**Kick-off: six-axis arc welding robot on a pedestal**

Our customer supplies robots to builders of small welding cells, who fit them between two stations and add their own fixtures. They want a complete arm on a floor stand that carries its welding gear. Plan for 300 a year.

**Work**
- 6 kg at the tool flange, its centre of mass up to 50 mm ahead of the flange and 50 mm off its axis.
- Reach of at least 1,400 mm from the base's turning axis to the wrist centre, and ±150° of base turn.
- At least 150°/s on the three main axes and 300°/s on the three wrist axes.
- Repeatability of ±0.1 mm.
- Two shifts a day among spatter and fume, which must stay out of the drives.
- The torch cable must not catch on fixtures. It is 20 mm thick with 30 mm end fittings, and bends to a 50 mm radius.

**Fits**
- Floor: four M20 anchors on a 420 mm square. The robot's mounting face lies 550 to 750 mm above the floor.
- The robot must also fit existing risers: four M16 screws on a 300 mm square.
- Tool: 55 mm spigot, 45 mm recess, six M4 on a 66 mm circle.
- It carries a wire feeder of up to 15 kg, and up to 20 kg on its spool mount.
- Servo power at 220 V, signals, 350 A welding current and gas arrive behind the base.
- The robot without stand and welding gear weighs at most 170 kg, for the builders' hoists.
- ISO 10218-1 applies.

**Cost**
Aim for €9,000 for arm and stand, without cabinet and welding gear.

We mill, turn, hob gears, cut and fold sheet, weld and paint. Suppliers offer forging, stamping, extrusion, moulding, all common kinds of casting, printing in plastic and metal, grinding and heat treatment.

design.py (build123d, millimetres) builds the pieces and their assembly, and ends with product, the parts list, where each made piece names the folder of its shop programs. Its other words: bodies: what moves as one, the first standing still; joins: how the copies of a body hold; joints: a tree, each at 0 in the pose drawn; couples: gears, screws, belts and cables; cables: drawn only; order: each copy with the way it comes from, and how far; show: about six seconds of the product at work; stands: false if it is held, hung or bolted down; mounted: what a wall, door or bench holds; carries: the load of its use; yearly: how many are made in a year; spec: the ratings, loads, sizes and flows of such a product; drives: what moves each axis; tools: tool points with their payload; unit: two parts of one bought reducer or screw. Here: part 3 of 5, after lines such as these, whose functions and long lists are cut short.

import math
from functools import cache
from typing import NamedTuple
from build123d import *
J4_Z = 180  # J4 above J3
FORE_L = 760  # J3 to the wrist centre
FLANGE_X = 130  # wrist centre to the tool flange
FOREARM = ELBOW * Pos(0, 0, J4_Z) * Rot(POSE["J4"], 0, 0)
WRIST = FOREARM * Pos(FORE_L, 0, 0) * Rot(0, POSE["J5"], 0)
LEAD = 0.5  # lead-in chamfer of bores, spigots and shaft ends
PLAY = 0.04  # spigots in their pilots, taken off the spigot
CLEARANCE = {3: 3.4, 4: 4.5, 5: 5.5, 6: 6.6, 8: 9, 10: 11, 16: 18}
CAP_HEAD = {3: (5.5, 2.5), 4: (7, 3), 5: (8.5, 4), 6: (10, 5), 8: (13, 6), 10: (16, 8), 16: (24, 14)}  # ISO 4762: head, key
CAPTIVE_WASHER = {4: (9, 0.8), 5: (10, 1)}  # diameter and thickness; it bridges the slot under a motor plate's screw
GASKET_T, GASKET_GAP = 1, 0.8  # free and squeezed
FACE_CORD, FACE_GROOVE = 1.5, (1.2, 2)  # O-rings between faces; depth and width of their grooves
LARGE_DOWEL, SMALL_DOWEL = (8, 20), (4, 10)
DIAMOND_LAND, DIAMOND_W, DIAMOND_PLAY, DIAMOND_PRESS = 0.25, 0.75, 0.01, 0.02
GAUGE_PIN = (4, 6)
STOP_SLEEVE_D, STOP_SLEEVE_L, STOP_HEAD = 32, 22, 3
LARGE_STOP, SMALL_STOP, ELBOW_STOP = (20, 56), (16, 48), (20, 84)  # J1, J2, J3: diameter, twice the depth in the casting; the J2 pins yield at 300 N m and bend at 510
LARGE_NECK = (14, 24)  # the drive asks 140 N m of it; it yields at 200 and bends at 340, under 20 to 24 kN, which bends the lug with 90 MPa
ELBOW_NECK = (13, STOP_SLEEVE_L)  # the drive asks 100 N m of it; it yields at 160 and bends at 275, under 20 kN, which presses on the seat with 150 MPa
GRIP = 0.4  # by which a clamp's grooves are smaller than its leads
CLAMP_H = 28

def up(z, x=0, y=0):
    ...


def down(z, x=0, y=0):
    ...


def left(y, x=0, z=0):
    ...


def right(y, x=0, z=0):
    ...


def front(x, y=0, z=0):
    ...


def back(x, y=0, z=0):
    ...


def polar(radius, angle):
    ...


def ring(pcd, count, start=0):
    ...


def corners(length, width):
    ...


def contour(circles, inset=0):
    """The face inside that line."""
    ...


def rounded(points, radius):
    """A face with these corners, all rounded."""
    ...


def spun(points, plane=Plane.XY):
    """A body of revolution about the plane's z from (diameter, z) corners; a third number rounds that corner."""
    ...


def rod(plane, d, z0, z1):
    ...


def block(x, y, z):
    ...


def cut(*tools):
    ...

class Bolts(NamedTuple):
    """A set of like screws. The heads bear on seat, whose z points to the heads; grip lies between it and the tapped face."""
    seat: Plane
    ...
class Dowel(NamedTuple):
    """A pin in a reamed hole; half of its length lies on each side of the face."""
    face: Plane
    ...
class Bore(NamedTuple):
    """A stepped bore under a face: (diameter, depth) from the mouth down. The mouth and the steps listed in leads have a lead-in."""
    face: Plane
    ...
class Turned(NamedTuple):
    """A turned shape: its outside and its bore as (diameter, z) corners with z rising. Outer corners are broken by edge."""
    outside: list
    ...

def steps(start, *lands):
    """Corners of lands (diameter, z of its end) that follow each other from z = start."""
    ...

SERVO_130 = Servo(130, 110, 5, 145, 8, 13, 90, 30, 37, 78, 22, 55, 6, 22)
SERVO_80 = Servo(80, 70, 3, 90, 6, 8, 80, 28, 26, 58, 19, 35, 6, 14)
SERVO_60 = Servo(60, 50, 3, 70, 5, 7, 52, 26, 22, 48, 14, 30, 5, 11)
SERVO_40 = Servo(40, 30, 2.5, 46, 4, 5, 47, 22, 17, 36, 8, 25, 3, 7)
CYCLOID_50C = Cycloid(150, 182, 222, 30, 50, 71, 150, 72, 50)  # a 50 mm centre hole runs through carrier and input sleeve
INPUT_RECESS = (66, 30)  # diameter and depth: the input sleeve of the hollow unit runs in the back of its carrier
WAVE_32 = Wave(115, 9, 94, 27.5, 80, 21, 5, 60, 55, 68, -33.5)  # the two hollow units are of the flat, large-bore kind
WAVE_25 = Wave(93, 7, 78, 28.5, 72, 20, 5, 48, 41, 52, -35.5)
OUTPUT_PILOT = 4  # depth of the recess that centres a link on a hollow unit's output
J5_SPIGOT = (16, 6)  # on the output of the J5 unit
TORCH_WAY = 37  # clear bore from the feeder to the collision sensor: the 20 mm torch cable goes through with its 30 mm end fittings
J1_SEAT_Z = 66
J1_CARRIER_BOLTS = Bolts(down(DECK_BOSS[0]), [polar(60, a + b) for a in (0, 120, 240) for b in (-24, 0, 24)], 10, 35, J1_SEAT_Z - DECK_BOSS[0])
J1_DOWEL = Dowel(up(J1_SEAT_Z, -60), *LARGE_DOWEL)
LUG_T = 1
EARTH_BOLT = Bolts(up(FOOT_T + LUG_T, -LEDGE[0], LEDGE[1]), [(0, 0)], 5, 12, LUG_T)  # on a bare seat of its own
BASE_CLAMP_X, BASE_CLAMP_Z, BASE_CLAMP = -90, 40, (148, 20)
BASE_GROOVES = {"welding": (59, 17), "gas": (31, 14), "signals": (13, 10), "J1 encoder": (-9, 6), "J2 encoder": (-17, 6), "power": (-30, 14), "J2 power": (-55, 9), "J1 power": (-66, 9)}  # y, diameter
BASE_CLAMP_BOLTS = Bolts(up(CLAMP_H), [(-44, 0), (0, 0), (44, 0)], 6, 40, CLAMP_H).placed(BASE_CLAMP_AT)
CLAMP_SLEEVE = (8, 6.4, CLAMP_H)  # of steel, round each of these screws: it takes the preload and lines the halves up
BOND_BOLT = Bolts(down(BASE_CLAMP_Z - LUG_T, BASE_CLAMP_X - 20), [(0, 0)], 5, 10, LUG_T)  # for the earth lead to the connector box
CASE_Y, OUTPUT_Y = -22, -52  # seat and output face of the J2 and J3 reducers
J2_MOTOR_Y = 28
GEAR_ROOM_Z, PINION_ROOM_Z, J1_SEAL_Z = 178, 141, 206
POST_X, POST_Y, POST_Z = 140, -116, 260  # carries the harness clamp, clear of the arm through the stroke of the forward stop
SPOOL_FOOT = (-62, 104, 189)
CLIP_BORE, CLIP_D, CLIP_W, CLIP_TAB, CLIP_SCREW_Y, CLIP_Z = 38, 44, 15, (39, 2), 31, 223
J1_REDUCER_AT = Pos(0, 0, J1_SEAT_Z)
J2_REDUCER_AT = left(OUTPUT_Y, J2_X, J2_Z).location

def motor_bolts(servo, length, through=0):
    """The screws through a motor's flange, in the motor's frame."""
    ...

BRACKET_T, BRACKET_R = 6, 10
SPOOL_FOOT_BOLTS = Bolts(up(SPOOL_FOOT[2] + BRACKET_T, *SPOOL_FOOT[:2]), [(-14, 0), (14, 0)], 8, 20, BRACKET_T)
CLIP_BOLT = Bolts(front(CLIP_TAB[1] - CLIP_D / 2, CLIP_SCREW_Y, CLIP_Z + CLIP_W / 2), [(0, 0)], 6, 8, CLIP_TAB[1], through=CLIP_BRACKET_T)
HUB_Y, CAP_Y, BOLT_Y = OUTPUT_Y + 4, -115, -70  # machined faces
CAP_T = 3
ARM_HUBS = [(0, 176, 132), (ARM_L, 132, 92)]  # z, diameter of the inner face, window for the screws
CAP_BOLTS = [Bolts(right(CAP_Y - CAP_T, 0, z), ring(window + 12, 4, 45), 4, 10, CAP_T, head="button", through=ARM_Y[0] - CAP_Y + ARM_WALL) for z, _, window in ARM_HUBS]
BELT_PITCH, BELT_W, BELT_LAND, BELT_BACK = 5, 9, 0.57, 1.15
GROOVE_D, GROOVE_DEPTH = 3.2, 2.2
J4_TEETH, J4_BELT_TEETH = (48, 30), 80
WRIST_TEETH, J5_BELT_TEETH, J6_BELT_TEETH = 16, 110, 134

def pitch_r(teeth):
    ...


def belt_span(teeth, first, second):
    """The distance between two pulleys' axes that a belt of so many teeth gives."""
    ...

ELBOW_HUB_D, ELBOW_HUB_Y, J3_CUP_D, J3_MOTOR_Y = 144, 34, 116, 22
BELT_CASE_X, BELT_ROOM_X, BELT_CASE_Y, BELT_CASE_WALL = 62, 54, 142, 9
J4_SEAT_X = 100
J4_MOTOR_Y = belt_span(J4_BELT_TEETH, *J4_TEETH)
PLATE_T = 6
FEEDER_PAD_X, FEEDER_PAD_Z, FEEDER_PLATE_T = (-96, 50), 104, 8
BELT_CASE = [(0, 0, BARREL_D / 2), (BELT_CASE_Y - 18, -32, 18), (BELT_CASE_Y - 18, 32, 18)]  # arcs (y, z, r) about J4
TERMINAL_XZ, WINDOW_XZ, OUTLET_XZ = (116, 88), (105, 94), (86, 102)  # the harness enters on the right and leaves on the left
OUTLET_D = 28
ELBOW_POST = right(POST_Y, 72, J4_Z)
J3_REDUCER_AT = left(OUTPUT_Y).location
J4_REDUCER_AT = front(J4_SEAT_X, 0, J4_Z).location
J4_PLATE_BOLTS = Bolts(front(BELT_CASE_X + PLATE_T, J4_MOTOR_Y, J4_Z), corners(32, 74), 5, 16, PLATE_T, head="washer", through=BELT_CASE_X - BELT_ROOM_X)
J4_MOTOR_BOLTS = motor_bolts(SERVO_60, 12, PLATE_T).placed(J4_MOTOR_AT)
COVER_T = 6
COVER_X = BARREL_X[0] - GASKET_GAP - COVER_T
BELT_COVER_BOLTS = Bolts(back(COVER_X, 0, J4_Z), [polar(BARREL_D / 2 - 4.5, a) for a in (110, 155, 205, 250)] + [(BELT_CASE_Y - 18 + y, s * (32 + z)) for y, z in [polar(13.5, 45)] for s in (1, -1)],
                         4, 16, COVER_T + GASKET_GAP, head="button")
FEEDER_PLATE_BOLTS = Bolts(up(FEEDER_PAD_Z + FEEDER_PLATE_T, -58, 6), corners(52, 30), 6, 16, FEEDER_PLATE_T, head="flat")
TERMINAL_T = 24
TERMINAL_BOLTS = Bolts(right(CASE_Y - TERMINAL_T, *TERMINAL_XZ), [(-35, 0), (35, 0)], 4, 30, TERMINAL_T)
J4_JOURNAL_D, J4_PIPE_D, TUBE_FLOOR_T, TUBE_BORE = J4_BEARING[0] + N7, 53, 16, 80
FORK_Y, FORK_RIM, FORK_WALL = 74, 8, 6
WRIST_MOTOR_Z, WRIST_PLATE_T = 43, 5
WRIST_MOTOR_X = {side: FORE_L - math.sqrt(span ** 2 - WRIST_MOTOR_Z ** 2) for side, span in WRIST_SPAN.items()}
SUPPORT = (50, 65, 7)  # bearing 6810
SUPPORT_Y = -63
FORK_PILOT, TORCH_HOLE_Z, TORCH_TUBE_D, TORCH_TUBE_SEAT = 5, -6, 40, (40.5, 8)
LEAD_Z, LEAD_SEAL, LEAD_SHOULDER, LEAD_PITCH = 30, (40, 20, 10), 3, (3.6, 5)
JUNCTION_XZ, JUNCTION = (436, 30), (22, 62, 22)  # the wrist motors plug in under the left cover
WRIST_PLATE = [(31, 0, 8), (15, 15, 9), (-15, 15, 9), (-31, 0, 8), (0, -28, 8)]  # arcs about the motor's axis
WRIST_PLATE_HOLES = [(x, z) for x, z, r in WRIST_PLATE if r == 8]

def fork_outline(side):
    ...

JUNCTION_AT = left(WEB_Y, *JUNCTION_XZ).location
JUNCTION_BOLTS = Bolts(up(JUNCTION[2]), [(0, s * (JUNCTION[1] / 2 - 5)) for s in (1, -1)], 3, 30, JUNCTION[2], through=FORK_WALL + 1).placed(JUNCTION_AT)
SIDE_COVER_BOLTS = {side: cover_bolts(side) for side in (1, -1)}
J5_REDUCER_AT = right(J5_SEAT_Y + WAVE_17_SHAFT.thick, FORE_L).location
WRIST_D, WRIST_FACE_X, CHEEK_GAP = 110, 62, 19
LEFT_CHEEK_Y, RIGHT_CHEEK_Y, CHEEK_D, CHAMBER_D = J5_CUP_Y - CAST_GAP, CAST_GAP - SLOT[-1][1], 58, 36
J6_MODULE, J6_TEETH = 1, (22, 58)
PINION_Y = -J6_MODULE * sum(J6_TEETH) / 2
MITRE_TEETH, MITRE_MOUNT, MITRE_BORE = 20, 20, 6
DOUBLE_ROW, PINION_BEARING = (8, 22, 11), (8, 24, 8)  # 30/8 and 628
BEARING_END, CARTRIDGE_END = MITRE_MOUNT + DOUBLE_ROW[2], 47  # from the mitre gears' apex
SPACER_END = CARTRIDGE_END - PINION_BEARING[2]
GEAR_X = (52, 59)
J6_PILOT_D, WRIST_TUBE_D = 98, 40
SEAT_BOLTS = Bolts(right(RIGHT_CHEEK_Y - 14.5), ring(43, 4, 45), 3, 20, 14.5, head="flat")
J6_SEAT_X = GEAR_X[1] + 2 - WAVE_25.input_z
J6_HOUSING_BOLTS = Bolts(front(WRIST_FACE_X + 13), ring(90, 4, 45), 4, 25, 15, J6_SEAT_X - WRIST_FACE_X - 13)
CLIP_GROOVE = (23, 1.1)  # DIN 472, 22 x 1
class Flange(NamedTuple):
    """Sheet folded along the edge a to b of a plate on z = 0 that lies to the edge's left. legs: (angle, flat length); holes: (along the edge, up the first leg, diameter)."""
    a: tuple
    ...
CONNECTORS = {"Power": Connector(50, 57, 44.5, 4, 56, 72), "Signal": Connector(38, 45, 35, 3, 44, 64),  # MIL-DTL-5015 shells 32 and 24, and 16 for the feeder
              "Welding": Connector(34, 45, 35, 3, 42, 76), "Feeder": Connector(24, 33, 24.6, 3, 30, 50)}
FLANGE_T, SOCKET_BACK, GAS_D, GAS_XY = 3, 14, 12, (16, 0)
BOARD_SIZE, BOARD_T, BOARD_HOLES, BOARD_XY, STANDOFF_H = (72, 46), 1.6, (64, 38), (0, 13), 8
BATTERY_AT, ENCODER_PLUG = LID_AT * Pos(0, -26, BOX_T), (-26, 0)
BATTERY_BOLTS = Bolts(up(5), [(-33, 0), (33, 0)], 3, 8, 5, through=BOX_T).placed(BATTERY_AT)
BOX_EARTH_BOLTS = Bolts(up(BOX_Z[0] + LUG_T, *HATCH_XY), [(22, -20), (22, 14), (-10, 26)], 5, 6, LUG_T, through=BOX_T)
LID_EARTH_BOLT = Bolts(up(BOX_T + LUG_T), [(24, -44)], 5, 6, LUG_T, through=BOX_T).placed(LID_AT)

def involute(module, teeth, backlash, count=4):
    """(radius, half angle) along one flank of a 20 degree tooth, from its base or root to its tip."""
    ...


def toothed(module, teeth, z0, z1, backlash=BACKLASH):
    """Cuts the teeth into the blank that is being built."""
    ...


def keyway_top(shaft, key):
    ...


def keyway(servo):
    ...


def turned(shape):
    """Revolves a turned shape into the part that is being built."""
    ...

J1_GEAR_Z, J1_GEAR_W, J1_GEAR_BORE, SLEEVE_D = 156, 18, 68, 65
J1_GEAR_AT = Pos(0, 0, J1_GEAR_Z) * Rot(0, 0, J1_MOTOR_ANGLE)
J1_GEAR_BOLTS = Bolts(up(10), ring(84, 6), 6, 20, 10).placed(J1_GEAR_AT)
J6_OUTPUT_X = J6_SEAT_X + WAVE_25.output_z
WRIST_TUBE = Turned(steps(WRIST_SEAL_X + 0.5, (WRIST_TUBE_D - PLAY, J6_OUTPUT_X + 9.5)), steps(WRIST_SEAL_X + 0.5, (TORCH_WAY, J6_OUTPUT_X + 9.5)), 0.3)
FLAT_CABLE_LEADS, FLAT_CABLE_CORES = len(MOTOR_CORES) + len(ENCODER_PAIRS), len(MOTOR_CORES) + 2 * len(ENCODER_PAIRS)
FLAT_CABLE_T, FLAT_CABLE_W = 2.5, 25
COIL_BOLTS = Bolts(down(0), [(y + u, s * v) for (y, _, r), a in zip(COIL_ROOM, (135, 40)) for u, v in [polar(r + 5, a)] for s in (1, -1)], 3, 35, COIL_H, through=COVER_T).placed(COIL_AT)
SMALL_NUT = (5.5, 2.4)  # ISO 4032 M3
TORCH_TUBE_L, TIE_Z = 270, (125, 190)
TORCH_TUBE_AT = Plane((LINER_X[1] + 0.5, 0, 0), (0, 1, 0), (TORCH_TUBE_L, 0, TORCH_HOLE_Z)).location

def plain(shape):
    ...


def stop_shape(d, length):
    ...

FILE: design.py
def necked_shape(shank, neck):
    (d, length), (thin, end) = shank, neck
    return Turned([*steps(-length / 2, (d - PLAY, -1)), (thin + 2, -1), *steps(0, (thin - PLAY, end))])


def make_large_stop_pin():
    return plain(necked_shape(LARGE_STOP, LARGE_NECK))


def make_elbow_stop_pin():
    return plain(necked_shape(ELBOW_STOP, ELBOW_NECK))


def make_small_stop_pin():
    return plain(stop_shape(*SMALL_STOP))


# ---------------------------------------------------------------- pulleys: teeth from z = 0, one flange above them
PULLEY_W, PULLEY_FLANGE = 10.5, 1
J4_BELT_X, WRIST_BELT_Y = 46, FORK_Y + 5.5


def pulley_od(teeth):
    return round(2 * (pitch_r(teeth) - BELT_LAND), 2)


def pulley_shape(teeth, bore):
    top = PULLEY_W + PULLEY_FLANGE
    return Turned(steps(0, (pulley_od(teeth), PULLEY_W), (round(pulley_od(teeth) + 5), top)), steps(0, (bore, top)))


WRIST_PULLEY = pulley_shape(WRIST_TEETH, SERVO_40.shaft)
J4_MOTOR_PULLEY = pulley_shape(J4_TEETH[1], SERVO_60.shaft)
J4_HUB_L = J4_SEAT_X + WAVE_32.input_z - J4_BELT_X + PULLEY_W / 2
J4_PULLEY = Turned([*pulley_shape(J4_TEETH[0], 0).outside, (WAVE_32.input + 6, PULLEY_W + PULLEY_FLANGE), (WAVE_32.input + 6, J4_HUB_L + 3)], steps(0, (WAVE_32.bore + 0.5, J4_HUB_L), (WAVE_32.input, J4_HUB_L + 3)))


def grooves(teeth):
    with BuildSketch() as slots:
        with PolarLocations(pulley_od(teeth) / 2, teeth):
            SlotOverall(2 * GROOVE_DEPTH, GROOVE_D)
    return [Solid.extrude(face, (0, 0, PULLEY_W)) for face in slots.faces()]

def pulley_screw(teeth, servo):
    """The set screw that bears on the key."""
    top, floor = keyway_top(servo.shaft, servo.key) - 0.2, pulley_od(teeth) / 2 - GROOVE_DEPTH
    return Bolts(front(top + 4, 0, PULLEY_W / 2), [(0, 0)], 3, 4, top + 4 - floor - GROOVE_D / 2, head="set", through=floor + GROOVE_D / 2 - top)


def motor_pulley(shape, teeth, servo):
    with BuildPart() as pulley:
        turned(shape)
        cut(grooves(teeth), keyway(servo), pulley_screw(teeth, servo).taps())
    return pulley.part


def make_wrist_pulley():
    return motor_pulley(WRIST_PULLEY, WRIST_TEETH, SERVO_40)


def make_j4_motor_pulley():
    return motor_pulley(J4_MOTOR_PULLEY, J4_TEETH[1], SERVO_60)


class Belt(NamedTuple):
    """A toothed belt in its plane: the first pulley at the origin, the second on +x."""
    plane: Plane
    teeth: int
    first: int
    second: int

    def point(self, s, h):
        """The point s along the pitch line, clockwise from the top of the first pulley, and h outside it."""
        r1, r2, span = pitch_r(self.first), pitch_r(self.second), belt_span(*self[1:])
        a = math.asin((r1 - r2) / span)
        run, wrap = span * math.cos(a), r2 * (math.pi - 2 * a)
        if s < run:
            return (r1 + h) * math.sin(a) + s * math.cos(a), (r1 + h) * math.cos(a) - s * math.sin(a)
        if s < run + wrap:
            x, y = polar(r2 + h, math.degrees(math.pi / 2 - a - (s - run) / r2))
            return span + x, y
        s -= run + wrap
        if s < run:
            return span + (r2 + h) * math.sin(a) - s * math.cos(a), -(r2 + h) * math.cos(a) - s * math.sin(a)
        return polar(r1 + h, math.degrees(a - math.pi / 2 - (s - run) / r1))

    def pulley(self, second, flange):
        """Where a pulley stands with its grooves on the belt's teeth; flange: 1 puts its flange on the plane's +z."""
        centre = (belt_span(*self[1:]) * second, 0)
        teeth = [self.point((k + 0.5) * BELT_PITCH, 0) for k in range(self.teeth)]
        x, y = max(teeth, key=lambda p: p[0] * (1 if second else -1))
        return self.plane.location * Pos(*centre) * Rot(0, 0, math.degrees(math.atan2(y, x - centre[0]))) * Rot(0 if flange > 0 else 180, 0, 0) * Pos(0, 0, -PULLEY_W / 2)


def wrist_belt(side, teeth):
    return Belt(Plane((FORE_L, side * WRIST_BELT_Y, 0), (WRIST_MOTOR_X[side] - FORE_L, 0, WRIST_MOTOR_Z), (0, side, 0)), teeth, WRIST_TEETH, WRIST_TEETH)


J4_BELT = Belt(front(J4_BELT_X, 0, J4_Z), J4_BELT_TEETH, *J4_TEETH)
J5_BELT, J6_BELT = wrist_belt(1, J5_BELT_TEETH), wrist_belt(-1, J6_BELT_TEETH)
J4_PULLEY_AT, J4_MOTOR_PULLEY_AT = J4_BELT.pulley(0, 1), J4_BELT.pulley(1, -1)
J5_PULLEY_AT, J5_MOTOR_PULLEY_AT = J5_BELT.pulley(0, -1), J5_BELT.pulley(1, 1)
J6_MOTOR_PULLEY_AT = J6_BELT.pulley(1, 1)
J6_PULLEY_AT = max((J6_BELT.pulley(0, -1) * Rot(0, 0, k * 360 / WRIST_TEETH) for k in range(WRIST_TEETH)), key=lambda place: Plane(FOREARM * place).x_dir.dot(Plane(WRIST).x_dir))
J4_PULLEY_BOLTS = Bolts(down(0), ring(61.5, 4, 45), 3, 30, J4_HUB_L).placed(J4_PULLEY_AT)


def make_j4_pulley():
    with BuildPart() as pulley:
        turned(J4_PULLEY)
        cut(grooves(J4_TEETH[0]), J4_PULLEY_BOLTS.within(J4_PULLEY_AT).holes())
    return pulley.part


# ---------------------------------------------------------------- flat plates and covers
SLIDE = 3  # travel of a motor plate, to tension its belt
J4_PLATE = (60, 90)
J4_PLATE_AT = front(BELT_CASE_X, J4_MOTOR_Y, J4_Z).location
BELT_COVER_AT = front(COVER_X, 0, J4_Z).location
PIPE_SEAL = (J4_PIPE_D + 1, 65, COVER_T)
WRIST_MOTOR_BOLTS = motor_bolts(SERVO_40, 10, WRIST_PLATE_T)


def make_j4_motor_plate():
    with BuildPart() as plate:
        with BuildSketch():
            RectangleRounded(*J4_PLATE, 6)
            with Locations(*J4_PLATE_BOLTS.at):
                SlotCenterToCenter(SLIDE, CLEARANCE[5], mode=Mode.SUBTRACT)
        extrude(amount=PLATE_T)
        cut(Bore(up(PLATE_T), [(SERVO_60.pilot, PLATE_T)]).solid(), J4_MOTOR_BOLTS.within(J4_PLATE_AT).taps())
    return plate.part


def make_wrist_motor_plate():
    with BuildPart() as plate:
        with BuildSketch():
            add(contour(WRIST_PLATE))
            with Locations(*WRIST_PLATE_HOLES):
                SlotCenterToCenter(SLIDE, CLEARANCE[4], mode=Mode.SUBTRACT)
        extrude(amount=WRIST_PLATE_T)
        cut(Bore(down(0), [(SERVO_40.pilot, WRIST_PLATE_T)]).solid(), WRIST_MOTOR_BOLTS.placed(Rot(0, 0, 90)).taps())
    return plate.part


def make_belt_cover():
    with BuildPart() as cover:
        with BuildSketch():
            add(contour(BELT_CASE))
        extrude(amount=COVER_T)
        cut(Bore(down(0), [(PIPE_SEAL[1], COVER_T)]).solid(), BELT_COVER_BOLTS.within(BELT_COVER_AT).holes(), COIL_BOLTS.within(BELT_COVER_AT).taps())
    return cover.part


def cap_at(hub):
    return right(CAP_Y, 0, ARM_HUBS[hub][0]).location


def arm_cap(hub):
    with BuildPart() as cap:
        with BuildSketch():
            Circle(ARM_HUBS[hub][2] / 2 + 12)
        extrude(amount=CAP_T)
        cut(CAP_BOLTS[hub].within(cap_at(hub)).holes())
    return cap.part


def make_shoulder_cap():
    return arm_cap(0)


def make_elbow_cap():
    return arm_cap(1)


def gasket(outline, rim, holes):
    with BuildPart() as seal:
        with BuildSketch():
            add(contour(outline))
            add(contour(outline, rim), mode=Mode.SUBTRACT)
            with Locations(*holes):
                Circle(CLEARANCE[4] / 2, mode=Mode.SUBTRACT)
        extrude(amount=GASKET_T)
    return seal.part


def make_belt_gasket():
    return gasket(BELT_CASE, BELT_CASE_WALL, BELT_COVER_BOLTS.at)


def side_gasket(side):
    return gasket(fork_outline(side), FORK_RIM, [(x, -side * z) for x, z in SIDE_COVER_BOLTS[side].at])


def make_left_gasket():
    return side_gasket(1)


def make_right_gasket():
    return side_gasket(-1)


# ---------------------------------------------------------------- J6 drive: shafts measure from the mitre gears' apex
JOURNAL_D = DOUBLE_ROW[0] + 0.009  # m5
MITRE_FRONT, CROSS_PIN, CROSS_PIN_Z = 8, (2, 14), MITRE_MOUNT - 4  # a spring pin through each mitre gear's hub carries its torque
NOTCH = (10, 4)  # lets a punch reach the pin of the mitre gear
SHAFT_TURN = Pos(0, PINION_Y, 0) * right(0).location
SEAT_FACE, SEAT_TOP = PINION_Y - RIGHT_CHEEK_Y, -SUPPORT_Y + SUPPORT[2] + PINION_Y
BEARING_SEAT = Turned(steps(SEAT_FACE - 4, (CHAMBER_D - PLAY, SEAT_FACE), (SUPPORT[0] - PLAY, SEAT_TOP + 0.5), (SUPPORT[0] + 4, BEARING_END + 1.5)),
                      steps(SEAT_FACE - 4, (DOUBLE_ROW[1], BEARING_END), (17, BEARING_END + 1.5)))
PULLEY_SEAT = WRIST_BELT_Y + PINION_Y - PULLEY_W / 2 - PULLEY_FLANGE
BEVEL_SHAFT = Turned(steps(MITRE_FRONT, (MITRE_BORE - 0.02, MITRE_MOUNT), (JOURNAL_D, BEARING_END), (11, PULLEY_SEAT), (SERVO_40.shaft - 0.02, PULLEY_SEAT + 12)), [], 0.3)
KEY = (3, 3, 8)
KEY_Z, KEY_DEPTH = PULLEY_SEAT + 6.5, 1.8
PINION_SHAFT = Turned(steps(MITRE_FRONT, (MITRE_BORE - 0.02, MITRE_MOUNT), (JOURNAL_D, CARTRIDGE_END), (11, GEAR_X[0]), (J6_MODULE * (J6_TEETH[0] + 2), GEAR_X[1])), [], 0.3)
# Shaft, bearings, both spacers and mitre gear are a cartridge, pressed together on the bench through the inner rings. It slides into the wrist until the outer spacer meets its shoulder.
SPACER = Turned(steps(BEARING_END, (PINION_BEARING[1] - PLAY, SPACER_END)), steps(BEARING_END, (19, SPACER_END)), 0.3)
INNER_SPACER = Turned(steps(BEARING_END, (11, SPACER_END)), steps(BEARING_END, (8.1, SPACER_END)), 0.3)
J6_INPUT_X = J6_SEAT_X + WAVE_25.input_z
J6_GEAR = Turned(steps(GEAR_X[0], (J6_MODULE * (J6_TEETH[1] + 2), GEAR_X[1]), (WAVE_25.input + 3, J6_INPUT_X + 3)), steps(GEAR_X[0], (WAVE_25.bore, J6_INPUT_X), (WAVE_25.input, J6_INPUT_X + 3)), 0.3)
AXIAL = front(0).location  # for turned pieces along a link's x
PINION_AT = front(0, PINION_Y).location * Rot(0, 0, 180)
J6_GEAR_AT = AXIAL * Rot(0, 0, 180 / J6_TEETH[1])
J6_GEAR_BOLTS = Bolts(down(GEAR_X[0]), ring(47, 6), 3, 12, J6_INPUT_X - GEAR_X[0]).placed(J6_GEAR_AT)
J6_REDUCER_AT = front(J6_SEAT_X).location
J6_CASE_BOLTS = Bolts(front(J6_SEAT_X + WAVE_25.thick), ring(86, 8, 22.5), 3, 12, WAVE_25.thick)
J6_HOUSING = Turned([*steps(WRIST_FACE_X - 2, (J6_PILOT_D - PLAY, WRIST_FACE_X + 0.1), (WRIST_D, WRIST_FACE_X + 12)), (102, J6_SEAT_X)], steps(WRIST_FACE_X - 2, (WAVE_25.body, J6_SEAT_X)))
J6_HOUSING_ZERO = Dowel(left(52, J6_SEAT_X - 6), *GAUGE_PIN)


def cross_hole():
    """For the spring pin of a mitre gear."""
    return rod(front(0, 0, CROSS_PIN_Z), CROSS_PIN[0], -CROSS_PIN[1] / 2 - 0.5, CROSS_PIN[1] / 2 + 0.5)


def make_bearing_seat():
    with BuildPart() as seat:
        turned(BEARING_SEAT)
        cut(rod(Plane.XY, CLIP_GROOVE[0], MITRE_MOUNT - CLIP_GROOVE[1], MITRE_MOUNT), SEAT_BOLTS.within(SHAFT_TURN).holes())
        cut(block((-30, 30), (-NOTCH[0] / 2, NOTCH[0] / 2), (SEAT_FACE - 4, SEAT_FACE - 4 + NOTCH[1])))
    return seat.part


def make_bevel_shaft():
    with BuildPart() as shaft:
        turned(BEVEL_SHAFT)
        with BuildSketch(front(SERVO_40.shaft / 2 - KEY_DEPTH, 0, KEY_Z)):
            SlotOverall(KEY[2], KEY[0], rotation=90)
        extrude(amount=5, mode=Mode.SUBTRACT)
        cut(cross_hole())
    return shaft.part


def make_pinion_shaft():
    with BuildPart() as shaft:
        turned(PINION_SHAFT)
        toothed(J6_MODULE, J6_TEETH[0], *GEAR_X)
        cut(cross_hole())
    return shaft.part


def make_bearing_spacer():
    return plain(SPACER)


def make_inner_spacer():
    return plain(INNER_SPACER)


def make_j6_gear():
    with BuildPart() as gear:
        turned(J6_GEAR)
        toothed(J6_MODULE, J6_TEETH[1], *GEAR_X)
        cut(J6_GEAR_BOLTS.within(J6_GEAR_AT).holes())
    return gear.part


def make_j6_housing():
    with BuildPart() as housing:
        turned(J6_HOUSING)
        cut(J6_HOUSING_BOLTS.within(AXIAL).holes(), J6_CASE_BOLTS.within(AXIAL).taps(), J6_HOUSING_ZERO.within(AXIAL).hole())
    return housing.part


# ---------------------------------------------------------------- tool flange and torch holder
# Standard tool face: pilots 55 h7 and 45 H7, six M4 threads 10 deep.
FLANGE_D, FLANGE_PILOT, FLANGE_RECESS, FLANGE_PCD = 86, 55, 45, 66
FLANGE_FLOOR = FLANGE_X - 2
TOOL_FLANGE = Turned(steps(J6_OUTPUT_X - 8, (FLANGE_D, FLANGE_X), (FLANGE_PILOT - 0.02, FLANGE_X + 4)),
                     steps(J6_OUTPUT_X - 8, (WAVE_25.body + 2, J6_OUTPUT_X - OUTPUT_PILOT), (WAVE_25.output, J6_OUTPUT_X), (WRIST_TUBE_D, WRIST_TUBE.outside[-1][1]), (TORCH_WAY, FLANGE_FLOOR), (FLANGE_RECESS, FLANGE_X + 4)))
FLANGE_BOLTS = Bolts(front(FLANGE_X - 5), ring(64, 6, 30), 4, 16, FLANGE_X - 5 - J6_OUTPUT_X, 5)
J6_DOWEL = Dowel(back(J6_OUTPUT_X, *polar(32, 195)), *SMALL_DOWEL)
J6_FLANGE_ZERO = Dowel(left(FLANGE_D / 2, J6_OUTPUT_X + 5), *GAUGE_PIN)
SENSOR_END, SENSOR_FLANGE_T, SENSOR_BORE = 186, 7.4, 36
SENSOR_BOLTS = Bolts(front(FLANGE_X + SENSOR_FLANGE_T), ring(FLANGE_PCD, 6), 4, 16, SENSOR_FLANGE_T)
SENSOR_DOWEL = Dowel(front(FLANGE_X, *polar(FLANGE_PCD / 2, 15)), *SMALL_DOWEL)
HOLDER_D, HOLDER_END, TORCH_D = 52, 254, 32
TORCH_HOLDER = Turned(steps(SENSOR_END - 3, (SENSOR_BORE - PLAY, SENSOR_END), (HOLDER_D, HOLDER_END)), steps(SENSOR_END - 3, (TORCH_D, HOLDER_END)))
HOLDER_BOLTS = Bolts(front(SENSOR_END + 24), ring(42, 4, 45), 3, 30, 24, HOLDER_END - SENSOR_END - 24)
TORCH_SCREWS = Bolts(down(-TORCH_D / 2 - 7), [(HOLDER_END - 12, 0), (HOLDER_END - 32, 0)], 6, 8, 7 - (HOLDER_D - TORCH_D) / 2, head="set", through=(HOLDER_D - TORCH_D) / 2 + 1)


def make_tool_flange():
    with BuildPart() as flange:
        turned(TOOL_FLANGE)
        cut(FLANGE_BOLTS.within(AXIAL).holes(), SENSOR_BOLTS.within(AXIAL).taps(), [pin.within(AXIAL).hole() for pin in (SENSOR_DOWEL, J6_DOWEL, J6_FLANGE_ZERO)])
    return flange.part


def make_torch_holder():
    with BuildPart() as holder:
        turned(TORCH_HOLDER)
        cut(HOLDER_BOLTS.within(AXIAL).holes(), TORCH_SCREWS.within(AXIAL).taps())
    return holder.part


# ---------------------------------------------------------------- carriers of the welding gear
FEEDER_PLATE = [(12, -9, 12), (12, 50, 12), (-122, 50, 12), (-166, 20, 8), (-166, -16, 8)]  # arcs (x, y, r)
FEEDER_Z, FEEDER_FOOT_T = FEEDER_PAD_Z + FEEDER_PLATE_T, 9
FEEDER_BOLTS = Bolts(up(FEEDER_Z + FEEDER_FOOT_T), [(-58, -15), (-108, -15), (-58, 52), (-28, 52)], 6, 16, FEEDER_FOOT_T, through=FEEDER_PLATE_T)
SPOOL_X, SPOOL_Z, BRACKET_Y = -222, 348, 71
BRACKET_AT = left(BRACKET_Y, SPOOL_X, SPOOL_Z).location  # its own y points down
FOOT_EDGE = [(SPOOL_FOOT[0] - SPOOL_X + s * 24, SPOOL_Z - SPOOL_FOOT[2] - BRACKET_T - BRACKET_R) for s in (1, -1)]
GUIDE_EDGE = [(-206, -82), (-104, -116)]
BRACKET = [FOOT_EDGE[0], FOOT_EDGE[1], (FOOT_EDGE[1][0], FOOT_EDGE[1][1] - 14), (-22, 40), (-112, -64), (GUIDE_EDGE[0][0] + 4, GUIDE_EDGE[0][1] + 12), *GUIDE_EDGE, (-70, -96), (30, -36), (FOOT_EDGE[0][0], FOOT_EDGE[0][1] - 30)]
# The wire is live back to the spool, so its coupling sits in an insulating bush and washer: 3 mm of nylon to the bracket all round
COUPLING_D, BUSH_D, INSULATOR_D, INSULATOR_T = 12, 18, 30, 3
COUPLING_GRIP = BRACKET_T + 2 * INSULATOR_T
BRACKET_FLANGES = [Flange(*FOOT_EDGE, [(90, 34)], [], BRACKET_R), Flange(*GUIDE_EDGE, [(90, 52)], [(18, 34, BUSH_D + 0.4)], BRACKET_R)]
GUARD_D, GUARD_H, GUARD_T = 266, 20, 3
GUARD_AT = BRACKET_AT * Pos(0, 0, BRACKET_T)
HUB_BOLTS = Bolts(up(GUARD_T + 7), ring(76, 3, 90), 6, 16, GUARD_T + 7, through=BRACKET_T).placed(GUARD_AT)
GUARD_SPACER, GUARD_HOLE = (10, CLEARANCE[6], GUARD_T), 10.2  # the screws clamp through steel
COUPLING_AT = BRACKET_AT * BRACKET_FLANGES[1].frames(BRACKET_T)[0][1] * Pos(*BRACKET_FLANGES[1].holes[0][1::-1], -INSULATOR_T) * Rot(180, 0, 0)


def make_feeder_plate():
    with BuildPart() as plate:
        with BuildSketch(up(FEEDER_PAD_Z)):
            add(contour(FEEDER_PLATE))
        extrude(amount=FEEDER_PLATE_T)
        cut(FEEDER_PLATE_BOLTS.holes(), FEEDER_BOLTS.taps())
    return plate.part


def make_spool_bracket():
    with BuildPart() as bracket:
        with BuildSketch():
            Polygon(*BRACKET, align=None)
        extrude(amount=BRACKET_T)
        add([solid for flange in BRACKET_FLANGES for solid in flange.solids(BRACKET_T)])
        cut(BRACKET_FLANGES[1].pierce(BRACKET_T), SPOOL_FOOT_BOLTS.within(BRACKET_AT).holes(), HUB_BOLTS.within(BRACKET_AT).taps())
    return bracket.part


def guard_room(height=GUARD_H):
    """The inside of the dish, as high as height."""
    wall = lambda z: GUARD_D - 2 * GUARD_T - 2 * (GUARD_H - z) * math.tan(math.radians(20))
    return [(0, GUARD_T), (wall(GUARD_T), GUARD_T, 8), (wall(height), height), (0, height)]


def make_spool_guard():
    with BuildPart() as guard:
        add(spun([(0, 0), (GUARD_D - 2 * GUARD_H * math.tan(math.radians(20)), 0, 8 + GUARD_T), (GUARD_D, GUARD_H), (0, GUARD_H)]))
        cut(spun(guard_room()), [rod(up(0, *xy), GUARD_HOLE, 0, GUARD_T) for xy in HUB_BOLTS.at])
    return guard.part


# ---------------------------------------------------------------- bought: servo motors, each with brake, encoder and plugs
RUN = 0.1  # running gap inside bought units, on the diameter
OUTLET_HALF = 5
J2_END_BOLT = Bolts(down(10), [(0, 0)], 8, 30, J2_MOTOR_Y - OUTPUT_Y - SERVO_130.shaft_l - 10).placed(J2_REDUCER_AT)
J3_END_BOLT = Bolts(down(10), [(0, 0)], 6, 40, J3_MOTOR_Y - OUTPUT_Y - SERVO_80.shaft_l - 10).placed(J3_REDUCER_AT)


def shaft_thread(servo):
    """The tapped hole in the end of the larger motors' shafts."""
    return Bolts(up(servo.shaft_l), [(0, 0)], servo.screw, 16, 0)


def servo_plug(servo, encoder):
    """Where a lead leaves its plug, z pointing along it: the power and brake plug, or the encoder's. The smallest motor has flying leads; this is the middle of their outlet."""
    z = -servo.flange - servo.stator - (servo.brake + servo.encoder / 2 if encoder else -0.8 * servo.plug)
    if servo.square < 50:
        return up(z, servo.square / 2 + 3.5, servo.plug if encoder else -servo.plug)
    return front((servo.cap if encoder else servo.square) / 2 + 1.5 * servo.plug, 0, z)


def plug(servo, encoder):
    d, end = servo.plug * (0.8 if encoder else 1), servo_plug(servo, encoder)
    if servo.square < 50:
        return end * block((-10, 3.5), (-OUTLET_HALF, OUTLET_HALF), (-OUTLET_HALF, OUTLET_HALF))
    reach = 1.5 * servo.plug
    return spun([(0, -reach - 3), (1.1 * d, -reach - 3), (1.1 * d, -0.8 * reach), (0.85 * d, -0.8 * reach), (0.85 * d, -0.7 * reach), (d, -0.7 * reach), (d, -0.3 * reach), (0.7 * d, 0), (0, 0)], end)


def screw_head(d):
    """The head of a screw that belongs to a bought unit."""
    head, key = CAP_HEAD[d]
    return rod(Plane.XY, head, 0, d) - hexagon(key, d / 2, d)


def servo_section(servo, less=0):
    relief = Face(Wire.make_circle(servo.square / 6 + CAP_HEAD[servo.screw][0] / 2 + 1))
    return rounded(corners(servo.square - less, servo.square - less), servo.square / 8) - [Pos(x, y) * relief for x, y in ring(servo.pcd + servo.square / 3, 4, 45)]


def servo_stator(servo):
    end = -servo.flange - servo.stator
    with BuildPart() as stator:
        with BuildSketch():
            RectangleRounded(servo.square, servo.square, servo.square / 8)
        extrude(amount=-servo.flange)
        extrude(down(-servo.flange) * servo_section(servo), amount=servo.stator)
        add([spun([(0, 0), (servo.pilot - PLAY, 0), (servo.pilot - PLAY, servo.pilot_h - LEAD), (servo.pilot - 2 * LEAD, servo.pilot_h), (0, servo.pilot_h)]), plug(servo, False)])
        cut(rod(Plane.XY, servo.square / 2 + 1, end + 4, -servo.flange - 4), rod(Plane.XY, 1.25 * servo.shaft + RUN, end, servo.pilot_h), motor_bolts(servo, 0).holes())
    return stator.part


def servo_brake(servo):
    with BuildPart() as brake:
        extrude(down(-servo.flange - servo.stator) * servo_section(servo, 2), amount=servo.brake)
        chamfer(brake.faces().sort_by(Axis.Z)[0].edges(), servo.square / 50)
        if servo.square > 60:
            rear = down(-servo.flange - servo.stator - servo.brake)
            add([rear * Pos(x, y) * screw_head(servo.screw // 2) for x, y in ring(servo.cap + servo.square / 8, 4, 45)])
        cut(rod(Plane.XY, 1.25 * servo.shaft + RUN, -300, 0))
    return brake.part


def servo_encoder(servo):
    z = -servo.flange - servo.stator - servo.brake
    with BuildPart() as encoder:
        add([spun([(0, z - servo.encoder), (servo.cap - 3, z - servo.encoder, servo.cap / 14), (servo.cap, z), (0, z)]), plug(servo, True)])
        cut(rod(Plane.XY, 1.25 * servo.shaft + RUN, z - servo.encoder / 2 - 1, z))
    return encoder.part


def shaft_key(servo, z0, z1):
    r, top = servo.key / 2 - 0.01, keyway_top(servo.shaft, servo.key) - 0.2
    return Solid.extrude(front(top) * contour([(0, z0 + r, r), (0, z1 - r, r)]), (-servo.key, 0, 0))


def servo_rotor(servo):
    end, shoulder = -servo.flange - servo.stator, servo.pilot_h + 3
    lands = steps(end - servo.brake - servo.encoder / 2, (1.25 * servo.shaft, end + 4.2), (servo.square / 2, -servo.flange - 4.2), (1.25 * servo.shaft, shoulder), (servo.shaft - 0.02, servo.shaft_l))
    with BuildPart() as rotor:
        turned(Turned(lands))
        add(shaft_key(servo, max(shoulder + 3, 0.4 * servo.shaft_l), servo.shaft_l - 1))
        if servo.square > 60:
            cut(shaft_thread(servo).taps())
    return rotor.part


# ---------------------------------------------------------------- bought: reducers
ORING_CORD, ORING_GROOVE = 2, (1.5, 2.7)


def oring_z(unit):
    return unit.z1 + 7


def cycloid_case(unit, bolts):
    z, groove = oring_z(unit), unit.body - 2 * ORING_GROOVE[0]
    outside = steps(6, (unit.body - PLAY, unit.z0), (unit.flange, unit.z1), (unit.body - PLAY, z - ORING_GROOVE[1] / 2), (groove, z + ORING_GROOVE[1] / 2), (unit.body - PLAY, unit.case_end))
    with BuildPart() as case:
        turned(Turned(outside, steps(6, (unit.carrier + RUN, unit.case_end)), 0.7))
        cut(bolts.holes())
    return case.part


def cycloid_carrier(unit, place, bolts, dowel):
    with BuildPart() as carrier:
        lands = [(unit.carrier - PLAY, unit.length)] if unit.rear == unit.carrier else [(unit.carrier - PLAY, unit.case_end), (unit.rear, unit.length)]
        turned(Turned(steps(0, *lands), steps(0, (unit.bore + RUN, unit.length))))
        cut(bolts.within(place).taps(), dowel.within(place).hole())
    return carrier.part


def make_j1_carrier():
    with BuildPart() as carrier:
        add(cycloid_carrier(CYCLOID_50C, J1_REDUCER_AT, J1_CARRIER_BOLTS, J1_DOWEL))
        cut(Bore(up(CYCLOID_50C.length), [INPUT_RECESS]).solid())
    return carrier.part


def cycloid_input(unit, servo, end_bolt, motor_y):
    """The input gear: a keyed sleeve on the motor's shaft, drawn on by the end screw."""
    top, floor = motor_y - OUTPUT_Y - servo.pilot_h - 3, motor_y - OUTPUT_Y - servo.shaft_l - 0.5
    with BuildPart() as gear:
        turned(Turned(steps(10, (unit.bore - 12, floor - 6), (unit.bore, top)), steps(10, (CLEARANCE[end_bolt.d], floor), (servo.shaft, top))))
        cut(keyway(servo) & block((0, 50), (-50, 50), (floor, top)))
    return gear.part


def make_j1_sleeve():
    """The input of the hollow reducer, about the centre gear's face."""
    with BuildPart() as sleeve:
        foot, shoulder = J1_SEAT_Z + CYCLOID_50C.length - INPUT_RECESS[1] + RUN - J1_GEAR_Z, GEAR_ROOM_Z - 2 - J1_GEAR_Z
        turned(Turned(steps(foot, (INPUT_RECESS[0] - RUN, -16), (100, 0), (J1_GEAR_BORE - 0.02, shoulder), (SLEEVE_D + 0.01, shoulder + 10)), steps(foot, (CYCLOID_50C.bore, shoulder + 10))))
        cut(J1_GEAR_BOLTS.within(J1_GEAR_AT).taps())
    return sleeve.part


def wave_housing(unit, holes):
    top = unit.output_z - unit.nose
    with BuildPart() as housing:
        turned(Turned(steps(-unit.depth, (unit.body - PLAY, 0), (unit.flange, unit.thick), (unit.body - PLAY, top)), steps(-unit.depth, (unit.shaft + RUN, 2), (unit.output + RUN, top))))
        cut(holes)
    return housing.part


def wave_output(unit, place, bolts, dowel):
    lands = [(unit.output - PLAY, unit.output_z), *([] if unit.bore else [(J5_SPIGOT[0] - PLAY, unit.output_z + J5_SPIGOT[1])])]
    with BuildPart() as output:
        turned(Turned(steps(2.1, *lands), steps(2.1, (unit.shaft + RUN, lands[-1][1]))))
        cut(bolts.within(place).taps(), dowel.within(place).hole())
    return output.part


def wave_input(unit, bolts=None):
    end = unit.output_z - 1
    with BuildPart() as shaft:
        turned(Turned(steps(unit.input_z, (unit.input - 0.02, -unit.depth - 0.4 if unit.bore else unit.input_z + 11.5), (unit.shaft, end)), steps(unit.input_z, (unit.bore, end)) if unit.bore else []))
        if bolts:
            cut(bolts.taps())
        else:
            add(shaft_key(SERVO_40, unit.input_z + 1, unit.input_z + 10))
    return shaft.part


def turned_like(unit, pulley):
    """The place of a unit's shaft when its x, and so its key, lies as the pulley's."""
    return Plane(unit.position, Plane(pulley).x_dir, Plane(unit).z_dir).location


J4_INPUT_AT, J5_INPUT_AT, J6_INPUT_AT = turned_like(J4_REDUCER_AT, J4_PULLEY_AT), turned_like(J5_REDUCER_AT, J5_PULLEY_AT), turned_like(J6_REDUCER_AT, J6_GEAR_AT)
BEVEL_AT = turned_like(SHAFT_TURN, WRIST.inverse() * FOREARM * J6_PULLEY_AT)
MITRE_PHASE = -Plane(SHAFT_TURN.inverse() * BEVEL_AT).x_dir.get_signed_angle(Vector(1, 0, 0), Vector(0, 0, -1)) * MITRE_TEETH / 360


# ---------------------------------------------------------------- bought: belts, mitre gears, bearings, seals and small parts
def timing_belt(belt):
    tooth = [(-1.5, 0), (-1.3, 1.1), (-0.6, 1.9), (0.6, 1.9), (1.3, 1.1), (1.5, 0)]
    inside = [belt.point((k + 0.5) * BELT_PITCH + u, 0.04 - BELT_LAND - depth) for k in range(belt.teeth) for u, depth in tooth]
    with BuildPart() as loop:
        back_line = contour([(0, 0, pitch_r(belt.first) + BELT_BACK), (belt_span(*belt[1:]), 0, pitch_r(belt.second) + BELT_BACK)]).outer_wire()
        extrude(Face(back_line, [Wire.make_polygon(inside)]), amount=BELT_W / 2, both=True)
    return loop.part


def mitre_gear(phase):
    """Its apex is the origin; phase: teeth by which the first tooth is turned from the cross pin."""
    cone, toe = MITRE_TEETH / math.sqrt(2), 0.72
    flank = involute(1, MITRE_TEETH * math.sqrt(2), 0.12)
    flank.insert(0, (cone - 1.8, flank[0][1]))
    heel = lambda r, a: Vector((r * math.cos(a)) / math.sqrt(2), r * math.sin(a), MITRE_TEETH - r * math.cos(a) / math.sqrt(2))
    outline = [heel(r, -a) for r, a in flank] + [heel(r, a) for r, a in flank[::-1]]
    tooth = Solid.make_loft([Wire.make_polygon([p * k for p in outline]) for k in (toe, 1)], ruled=True)
    root, back_edge = heel(cone - 1.3, 0), heel(cone - 2.4, 0)
    with BuildPart() as gear:
        add(spun([(MITRE_BORE, root.Z * (toe + 0.02)), (2 * root.X * (toe + 0.02), root.Z * (toe + 0.02)), (2 * root.X + 0.1, root.Z + 0.06), (2 * back_edge.X + 0.1, back_edge.Z + 0.06),
                  (14, back_edge.Z + 0.06), (14, MITRE_MOUNT), (MITRE_BORE, MITRE_MOUNT)]))
        with PolarLocations(0, MITRE_TEETH, phase * 360 / MITRE_TEETH):
            add(tooth)
        cut(cross_hole())
    return gear.part


def bearing_ring(size, outer):
    bore, od, width = size
    race, groove, land = (bore + (od - bore) * share for share in (0.32, 0.2, 0.7))
    raceway = [(race, 0.25 * width), (groove, 0.4 * width), (groove, 0.6 * width), (race, 0.75 * width)]
    if outer:  # with its balls, which run in the inner ring's groove, and its shields, which stand back from its faces
        balls = [(d + 2 * RUN, z) for d, z in [(race, 0.3), *raceway, (race, width - 0.3)]]
        return plain(Turned(steps(0, (od, width)), [(land, 0), (land, 0.3), *balls, (land, width - 0.3), (land, width)], 0.3))
    return plain(Turned([(race, 0), *raceway, (race, width)], steps(0, (bore, width)), 0.3))

def shaft_seal(shaft, od, width):
    at = lambda f: shaft + (od - shaft) * f
    return spun([(at(0.2), 0), (od - 0.6, 0), (od, 0.5), (od, width), (at(0.75), width), (at(0.75), 0.3 * width), (at(0.4), 0.3 * width), (at(0.4), 0.9 * width), (at(0.2), 0.9 * width), (shaft, 0.7 * width)])


def o_ring(unit):
    return Solid.make_torus(unit.body / 2 - ORING_GROOVE[0] + ORING_CORD / 2, ORING_CORD / 2)


def face_ring(groove):
    return Solid.make_torus((groove.d + FACE_CORD) / 2, FACE_CORD / 2)


def make_end_cap():
    return spun([(0, 0), (CHAMBER_D - 1, 0), (CHAMBER_D, 0.5), (CHAMBER_D, 4), (CHAMBER_D - 4, 4), (CHAMBER_D - 4, 1.5), (0, 1.5)])


def make_circlip():
    with BuildPart() as clip:
        with BuildSketch():
            Circle(CLIP_GROOVE[0] / 2)
            with Locations((-0.5, 0)):
                Circle(9.3, mode=Mode.SUBTRACT)
            with Locations((-10, 0)):
                Rectangle(6, 6, mode=Mode.SUBTRACT)
        extrude(amount=1)
    return clip.part


def make_key():
    with BuildPart() as key:
        with BuildSketch(front(SERVO_40.shaft / 2 - KEY_DEPTH, 0, KEY_Z)):
            SlotOverall(KEY[2], KEY[0], rotation=90)
        extrude(amount=KEY[1])
    return key.part


def hexagon(across, z0, z1):
    return Solid.extrude(up(z0) * Face(Wire.make_polygon(ring(across / math.cos(math.radians(30)), 6))), (0, 0, z1 - z0))


@cache
def fastener(head, d, length):
    """A screw, plug or standoff; the face that bears is z = 0 and the thread points to -z."""
    if head == "washer":
        across, thick = CAPTIVE_WASHER[d]
        with BuildPart() as screw:
            add([Pos(0, 0, thick) * fastener("cap", d, length), rod(Plane.XY, across, 0, thick)])
        return screw.part
    wide, key = CAP_HEAD[d]
    tip = min(0.12 * d, 0.6)
    shank = [(0, -length), (d - 2 * tip, -length), (d, tip - length)]
    crown, socket = {
        "cap": ([(d, 0), (wide, 0), (wide, 0.9 * d), (wide - 0.2 * d, d), (0, d)], (key, 0.45 * d, d)),
        "button": ([(d, 0), (1.9 * d, 0), (1.9 * d, 0.08 * d), (1.5 * d, 0.38 * d), (0.8 * d, 0.55 * d), (0, 0.55 * d)], (0.62 * d, 0.2 * d, d)),
        "flat": ([(d, -0.62 * d), (2.24 * d, 0), (0, 0)], (0.66 * d, -0.4 * d, 0)),
        "set": ([(d, 0), (0, 0)], (d / 2, -0.4 * d, 0)),
        "plug": ([(d, 0), (0, 0)], (4, -4, 0)),
        "standoff": ([(d, 0), (5.5, 0), (5.5, STANDOFF_H), (d, STANDOFF_H), (d, 2), (0, 2)], None)}[head]
    with BuildPart() as screw:
        add(spun(shank + crown))
        if socket:
            cut(hexagon(*socket))
    return screw.part


def dowel_pin(d, length):
    return plain(Turned(steps(0, (d, length)), [], d / 10))


def diamond_pin(dowel, length):
    """A round shank for the press fit, an undercut, and a head that keeps two lands on its x."""
    d, middle = dowel.d, dowel.depth
    head, land = d - DIAMOND_PLAY, DIAMOND_LAND * d / 2
    with BuildPart() as pin:
        turned(Turned(steps(0, (d + DIAMOND_PRESS, middle), (0.9 * d, middle + d / 10), (head, length)), [], d / 10))
        with BuildSketch(up(middle)):
            Circle(d)
            half = [(0.7 * d, land), (math.sqrt(head ** 2 / 4 - land ** 2), land)]
            flank = [*half, (0, DIAMOND_W * d / 2), *((-x, y) for x, y in half[::-1])]
            Polygon(*flank, *((-x, -y) for x, y in flank), align=None, mode=Mode.SUBTRACT)
        extrude(amount=middle, mode=Mode.SUBTRACT)
    return pin.part


def make_spring_pin():
    with BuildPart() as pin:
        turned(Turned(steps(-CROSS_PIN[1] / 2, (CROSS_PIN[0], CROSS_PIN[1] / 2)), steps(-CROSS_PIN[1] / 2, (1.2, CROSS_PIN[1] / 2)), 0.15))
    return pin.part


def stop_sleeve(bore, length=STOP_SLEEVE_L):
    return washer(STOP_SLEEVE_D, bore, length)


def washer(od, bore, t):
    return spun([(bore, 0), (od, 0), (od, t), (bore, t)])


# ---------------------------------------------------------------- cable clamps and bought electrical fittings
SLEEVES = [(-30, 14), (-13, 17), (12, 14), (26, 10)]  # place across a clamp and diameter: gas and feeder, welding, motor power, signals
TWIN_GROOVES = [(across, d) for across, (_, d) in zip((-13, 14), SLEEVES)]
POST_CLAMP_TILT, TWIN_CLAMP_TILT = 15, 10  # each points its loop toward the middle of the joint's range
POST_CLAMP_AT = right(POST_Y, POST_X, POST_Z).location * Rot(0, 0, POST_CLAMP_TILT - 90)
TWIN_CLAMP_AT = ELBOW_POST.location * Rot(0, 0, TWIN_CLAMP_TILT)
CLAMP_HALVES = (Location(), down(CLAMP_H).location)
JUNCTION_PLUGS, JUNCTION_PLUG = [(y, 12) for y in (-24, -12, 0, 12)], (8, 9, 14)  # J6 encoder, J6 power, J5 encoder, J5 power
TERMINAL_GLANDS = [(-10, 4), (14, 4)]
TERMINAL_AT = right(CASE_Y, *TERMINAL_XZ).location


def clamp_half(size, grooves, screws=((0, 0),), hole=CLEARANCE[6], middle=0):
    with BuildPart() as clamp:
        with BuildSketch():
            with Locations((middle, 0)):
                RectangleRounded(*size, 3)
            with Locations(*screws):
                Circle(hole / 2, mode=Mode.SUBTRACT)
        extrude(amount=CLAMP_H / 2)
        cut([rod(right(0, x, CLAMP_H / 2), d - GRIP, -20, 20) for x, d in grooves])
    return clamp.part


def make_harness_clamp():
    return clamp_half((74, 24), SLEEVES, middle=-3)


def make_twin_clamp():
    return clamp_half((52, 24), TWIN_GROOVES)


def make_base_clamp():
    return clamp_half(BASE_CLAMP, BASE_GROOVES.values(), BASE_CLAMP_BOLTS.at, CLAMP_SLEEVE[0] + 0.3)


def make_bundle_clip():
    with BuildPart() as clip:
        with BuildSketch(up(CLIP_Z)):
            Circle(CLIP_D / 2)
            with Locations((-CLIP_D / 2, 0)):
                Rectangle(*CLIP_TAB[::-1], align=Align.MIN)
            Circle(CLIP_BORE / 2, mode=Mode.SUBTRACT)
        extrude(amount=CLIP_W)
        cut(CLIP_BOLT.holes())
    return clip.part


CABLE_TIE_BUNDLE = TORCH_TUBE_D + 2 * FLAT_CABLE_T
CABLE_TIE_W = 3.6  # strap width
CABLE_TIE_T = 1.2  # strap thickness
CABLE_TIE_HEAD_L = 6.4  # head length, along the strap
CABLE_TIE_HEAD_W = 6.2  # width over all, across the head
CABLE_TIE_HEAD_H = 4.6  # head height, outward from the bundle
CABLE_TIES_AT = [TORCH_TUBE_AT * Pos(0, FLAT_CABLE_T, z) * Rot(90, 0, 0) for z in TIE_Z]


def make_cable_tie_tie():
    r = CABLE_TIE_BUNDLE / 2
    with BuildPart() as tie:
        with Locations((-r - CABLE_TIE_T / 2, 0, -r - CABLE_TIE_HEAD_H / 2)):
            Box(CABLE_TIE_HEAD_L, CABLE_TIE_HEAD_W, CABLE_TIE_HEAD_H)
            fillet(tie.edges().filter_by(Axis.Z), CABLE_TIE_HEAD_L / 5)
            fillet(tie.faces().sort_by(Axis.Z)[0].edges(), CABLE_TIE_T / 3)
            Box(CABLE_TIE_T * 2, CABLE_TIE_W + 0.6, CABLE_TIE_HEAD_H, mode=Mode.SUBTRACT)  # the slot for the tail
            Box(CABLE_TIE_T, CABLE_TIE_W, CABLE_TIE_HEAD_H)  # the tail, cut flush
        with BuildSketch(Plane.XZ):  # the strap leaves the head sideways and comes back down into it
            Circle(r + CABLE_TIE_T)
            with Locations((-(r + CABLE_TIE_T) / 2, -(r + CABLE_TIE_T) / 2)):
                Rectangle(r + CABLE_TIE_T, r + CABLE_TIE_T)
            Circle(r, mode=Mode.SUBTRACT)
            with Locations((-r / 2, -r / 2)):
                Rectangle(r, r, mode=Mode.SUBTRACT)
        extrude(amount=CABLE_TIE_W / 2, both=True)
    return tie.part


def make_small_nut():
    with BuildPart() as nut:
        add(hexagon(SMALL_NUT[0], 0, SMALL_NUT[1]))
        cut(rod(Plane.XY, 3, 0, SMALL_NUT[1]))
    return nut.part


def make_fork_grommet():
    with BuildPart() as grommet:
        with BuildSketch():
            SlotOverall(*LEAD_SEAL[:2])
        extrude(amount=LEAD_SEAL[2])
        chamfer(grommet.edges().group_by(Axis.Z)[-1], 1)
        with BuildSketch():
            with GridLocations(*LEAD_PITCH, FLAT_CABLE_LEADS, 2):
                Circle((FLAT_CABLE_T - GRIP / 2) / 2)
        extrude(amount=LEAD_SEAL[2], mode=Mode.SUBTRACT)
    return grommet.part


def make_terminal_box():
    with BuildPart() as box:
        with BuildSketch():
            RectangleRounded(84, 48, 6)
        extrude(amount=TERMINAL_T)
        add([rod(up(TERMINAL_T, x, y), d + 7, 0, 10) for (x, y), (_, d) in zip(TERMINAL_GLANDS, SLEEVES[2:])])
        cut(block((-28, 28), (-20, 21), (0, 12)), TERMINAL_BOLTS.within(TERMINAL_AT).holes())
    return box.part


def make_wrist_junction():
    """The flat cables end in it; the four plugs of the motors' leads stand on its front."""
    (x, y, z), (out, wide, high) = JUNCTION, JUNCTION_PLUG
    with BuildPart() as junction:
        with BuildSketch():
            RectangleRounded(x, y, 8)
        extrude(amount=z)
        add([block((0, x / 2 + out), (v - wide / 2, v + wide / 2), (w - high / 2, w + high / 2)) for v, w in JUNCTION_PLUGS])
        cut(JUNCTION_BOLTS.within(JUNCTION_AT).holes())
    return junction.part


def make_grommet():
    return spun([(OUTLET_D - 3, -8), (OUTLET_D - 1, -8), (OUTLET_D, -6), (OUTLET_D, 0), (OUTLET_D + 5, 0), (OUTLET_D + 5, 2.5, 1), (OUTLET_D - 3, 2.5)])


EARTH_LUGS_AT = [spot * Rot(0, 0, turn) for bolts, turns in ((EARTH_BOLT, [90]), (BOND_BOLT, [180]), (BOX_EARTH_BOLTS, [-90, 0, 180]), (LID_EARTH_BOLT, [180]))
                 for spot, turn in zip(bolts.spots(LUG_T), turns)]
EARTH_BARREL = (20, 0, 3.5)


def make_earth_lug():
    with BuildPart() as lug:
        with BuildSketch():
            add(contour([(0, 0, 5), (12, 0, 3)]))
            Circle(2.65, mode=Mode.SUBTRACT)
        extrude(amount=LUG_T)
        add(rod(front(*EARTH_BARREL), 2 * EARTH_BARREL[2] - 0.4, -11, 0))
    return lug.part


PLUG_THREAD, GAS_SPIGOT, NUT_T = (8, 19), 26, 5


def panel_socket(name):
    size = CONNECTORS[name]
    with BuildPart() as socket:
        with BuildSketch():
            RectangleRounded(size.flange, size.flange, 3)
        extrude(amount=FLANGE_T)
        add(rod(Plane.XY, size.barrel, -SOCKET_BACK, PLUG_THREAD[1]))
        cut(rod(Plane.XY, size.barrel - 6, FLANGE_T + 3, PLUG_THREAD[1]), size.bolts(Location()).holes())
    return socket.part


def cable_plug(name):
    size, (z0, z1) = CONNECTORS[name], PLUG_THREAD
    return spun([(size.barrel, z0), (size.plug, z0), (size.plug, z1 + 6), (size.barrel, z1 + 9), (size.barrel, size.length - 16), (size.barrel / 2 + 6, size.length - 8), (size.barrel / 2 + 4, size.length),
                 (0, size.length), (0, z1), (size.barrel, z1)])


def make_gas_coupling():
    return spun([(6, -SOCKET_BACK), *steps(-SOCKET_BACK, (GAS_D, 0), (19, 5), (14, GAS_SPIGOT)), (6, GAS_SPIGOT)])


def make_panel_nut():
    with BuildPart() as nut:
        add(hexagon(GAS_D + 4, -NUT_T, 0))
        cut(rod(Plane.XY, GAS_D, -NUT_T, 0))
    return nut.part


def make_battery():
    """An ER14505 lithium cell in its plastic holder, whose ears take the screws; the two are drawn as one"""
    with BuildPart() as battery:
        with BuildSketch():
            RectangleRounded(74, 18, 3)
        extrude(amount=BATTERY_BOLTS.grip)
        add([block((-28, 28), (-9, 9), (0, 10)), rod(front(0, 0, 11), 14.5, -25, 25)])
        cut(BATTERY_BOLTS.within(BATTERY_AT).holes())
    return battery.part


# ---------------------------------------------------------------- bought: welding gear
SPOOL_D, SPOOL_W, SPOOL_BORE, SPOOL_OFF = 200, 55, 50.5, 20  # D200 spool; its inner face above the guard's back
HUB_D, HUB_NUT_Z = 50, SPOOL_OFF + SPOOL_W
HUB_END = HUB_NUT_Z + 9
# The spool's brake: a spring presses a washer, which is keyed to the spindle, on the floor of the hub with 42 N. That drags with 0.3 N m, and no torque reaches the self-locking nut
BRAKE_Z, BRAKE_WASHER, BRAKE_TAB, BRAKE_STUD, BRAKE_NUT_H = 60, (30, 12.2, 1.5), (3, 4.6), 12, 14  # the tab's width, and the radius that it reaches in to
BRAKE_SPRING = {"wire": 1.6, "outer": 20, "active_coils": 4, "free_length": 38, "fitted_length": HUB_END - BRAKE_Z - BRAKE_WASHER[2]}
FEEDER_IN, FEEDER_OUT = -176, -8
FEEDER_MOTOR_XZ, FEEDER_CASE_SCREWS = (-108, 196), [(-72, 150), (-94, 137), (-132, 152)]
FEEDER_LUGS = [(-32, y, J4_Z + 20) for y in (-22, -2)]  # on top of the torch socket: for gas and feeder, and for the welding lead
LEVER_BOLTS = Bolts(up(J4_Z + 16), [(-52, 0), (-162, 0)], 6, 8, 0)
TORCH_FITTING, TORCH_NUT, NECK_D, NECK_BEND, NECK_R, NECK_STRAIGHT, NOZZLE_L = 188, 312, 15, 36, 60, 8, 46


def make_spool_spindle():
    end = HUB_END + BRAKE_NUT_H + 3
    with BuildPart() as spindle:
        add(spun([(0, GUARD_T), *steps(GUARD_T, (92, HUB_BOLTS.grip), (30, SPOOL_OFF - 4), (24, BRAKE_Z - 0.5), (BRAKE_STUD, end)), (0, end)]))
        cut(HUB_BOLTS.within(GUARD_AT).holes(), block((BRAKE_TAB[1] - 0.2, BRAKE_STUD), (-BRAKE_TAB[0] / 2 - 0.1, BRAKE_TAB[0] / 2 + 0.1), (BRAKE_Z - 0.5, end)))
    return spindle.part


def make_spool_hub():
    return spun([(24 + RUN, SPOOL_OFF - 4), *steps(SPOOL_OFF - 4, (60, SPOOL_OFF), (HUB_D, HUB_END)), (BRAKE_WASHER[0] + 2, HUB_END), (BRAKE_WASHER[0] + 2, BRAKE_Z), (24 + RUN, BRAKE_Z)])
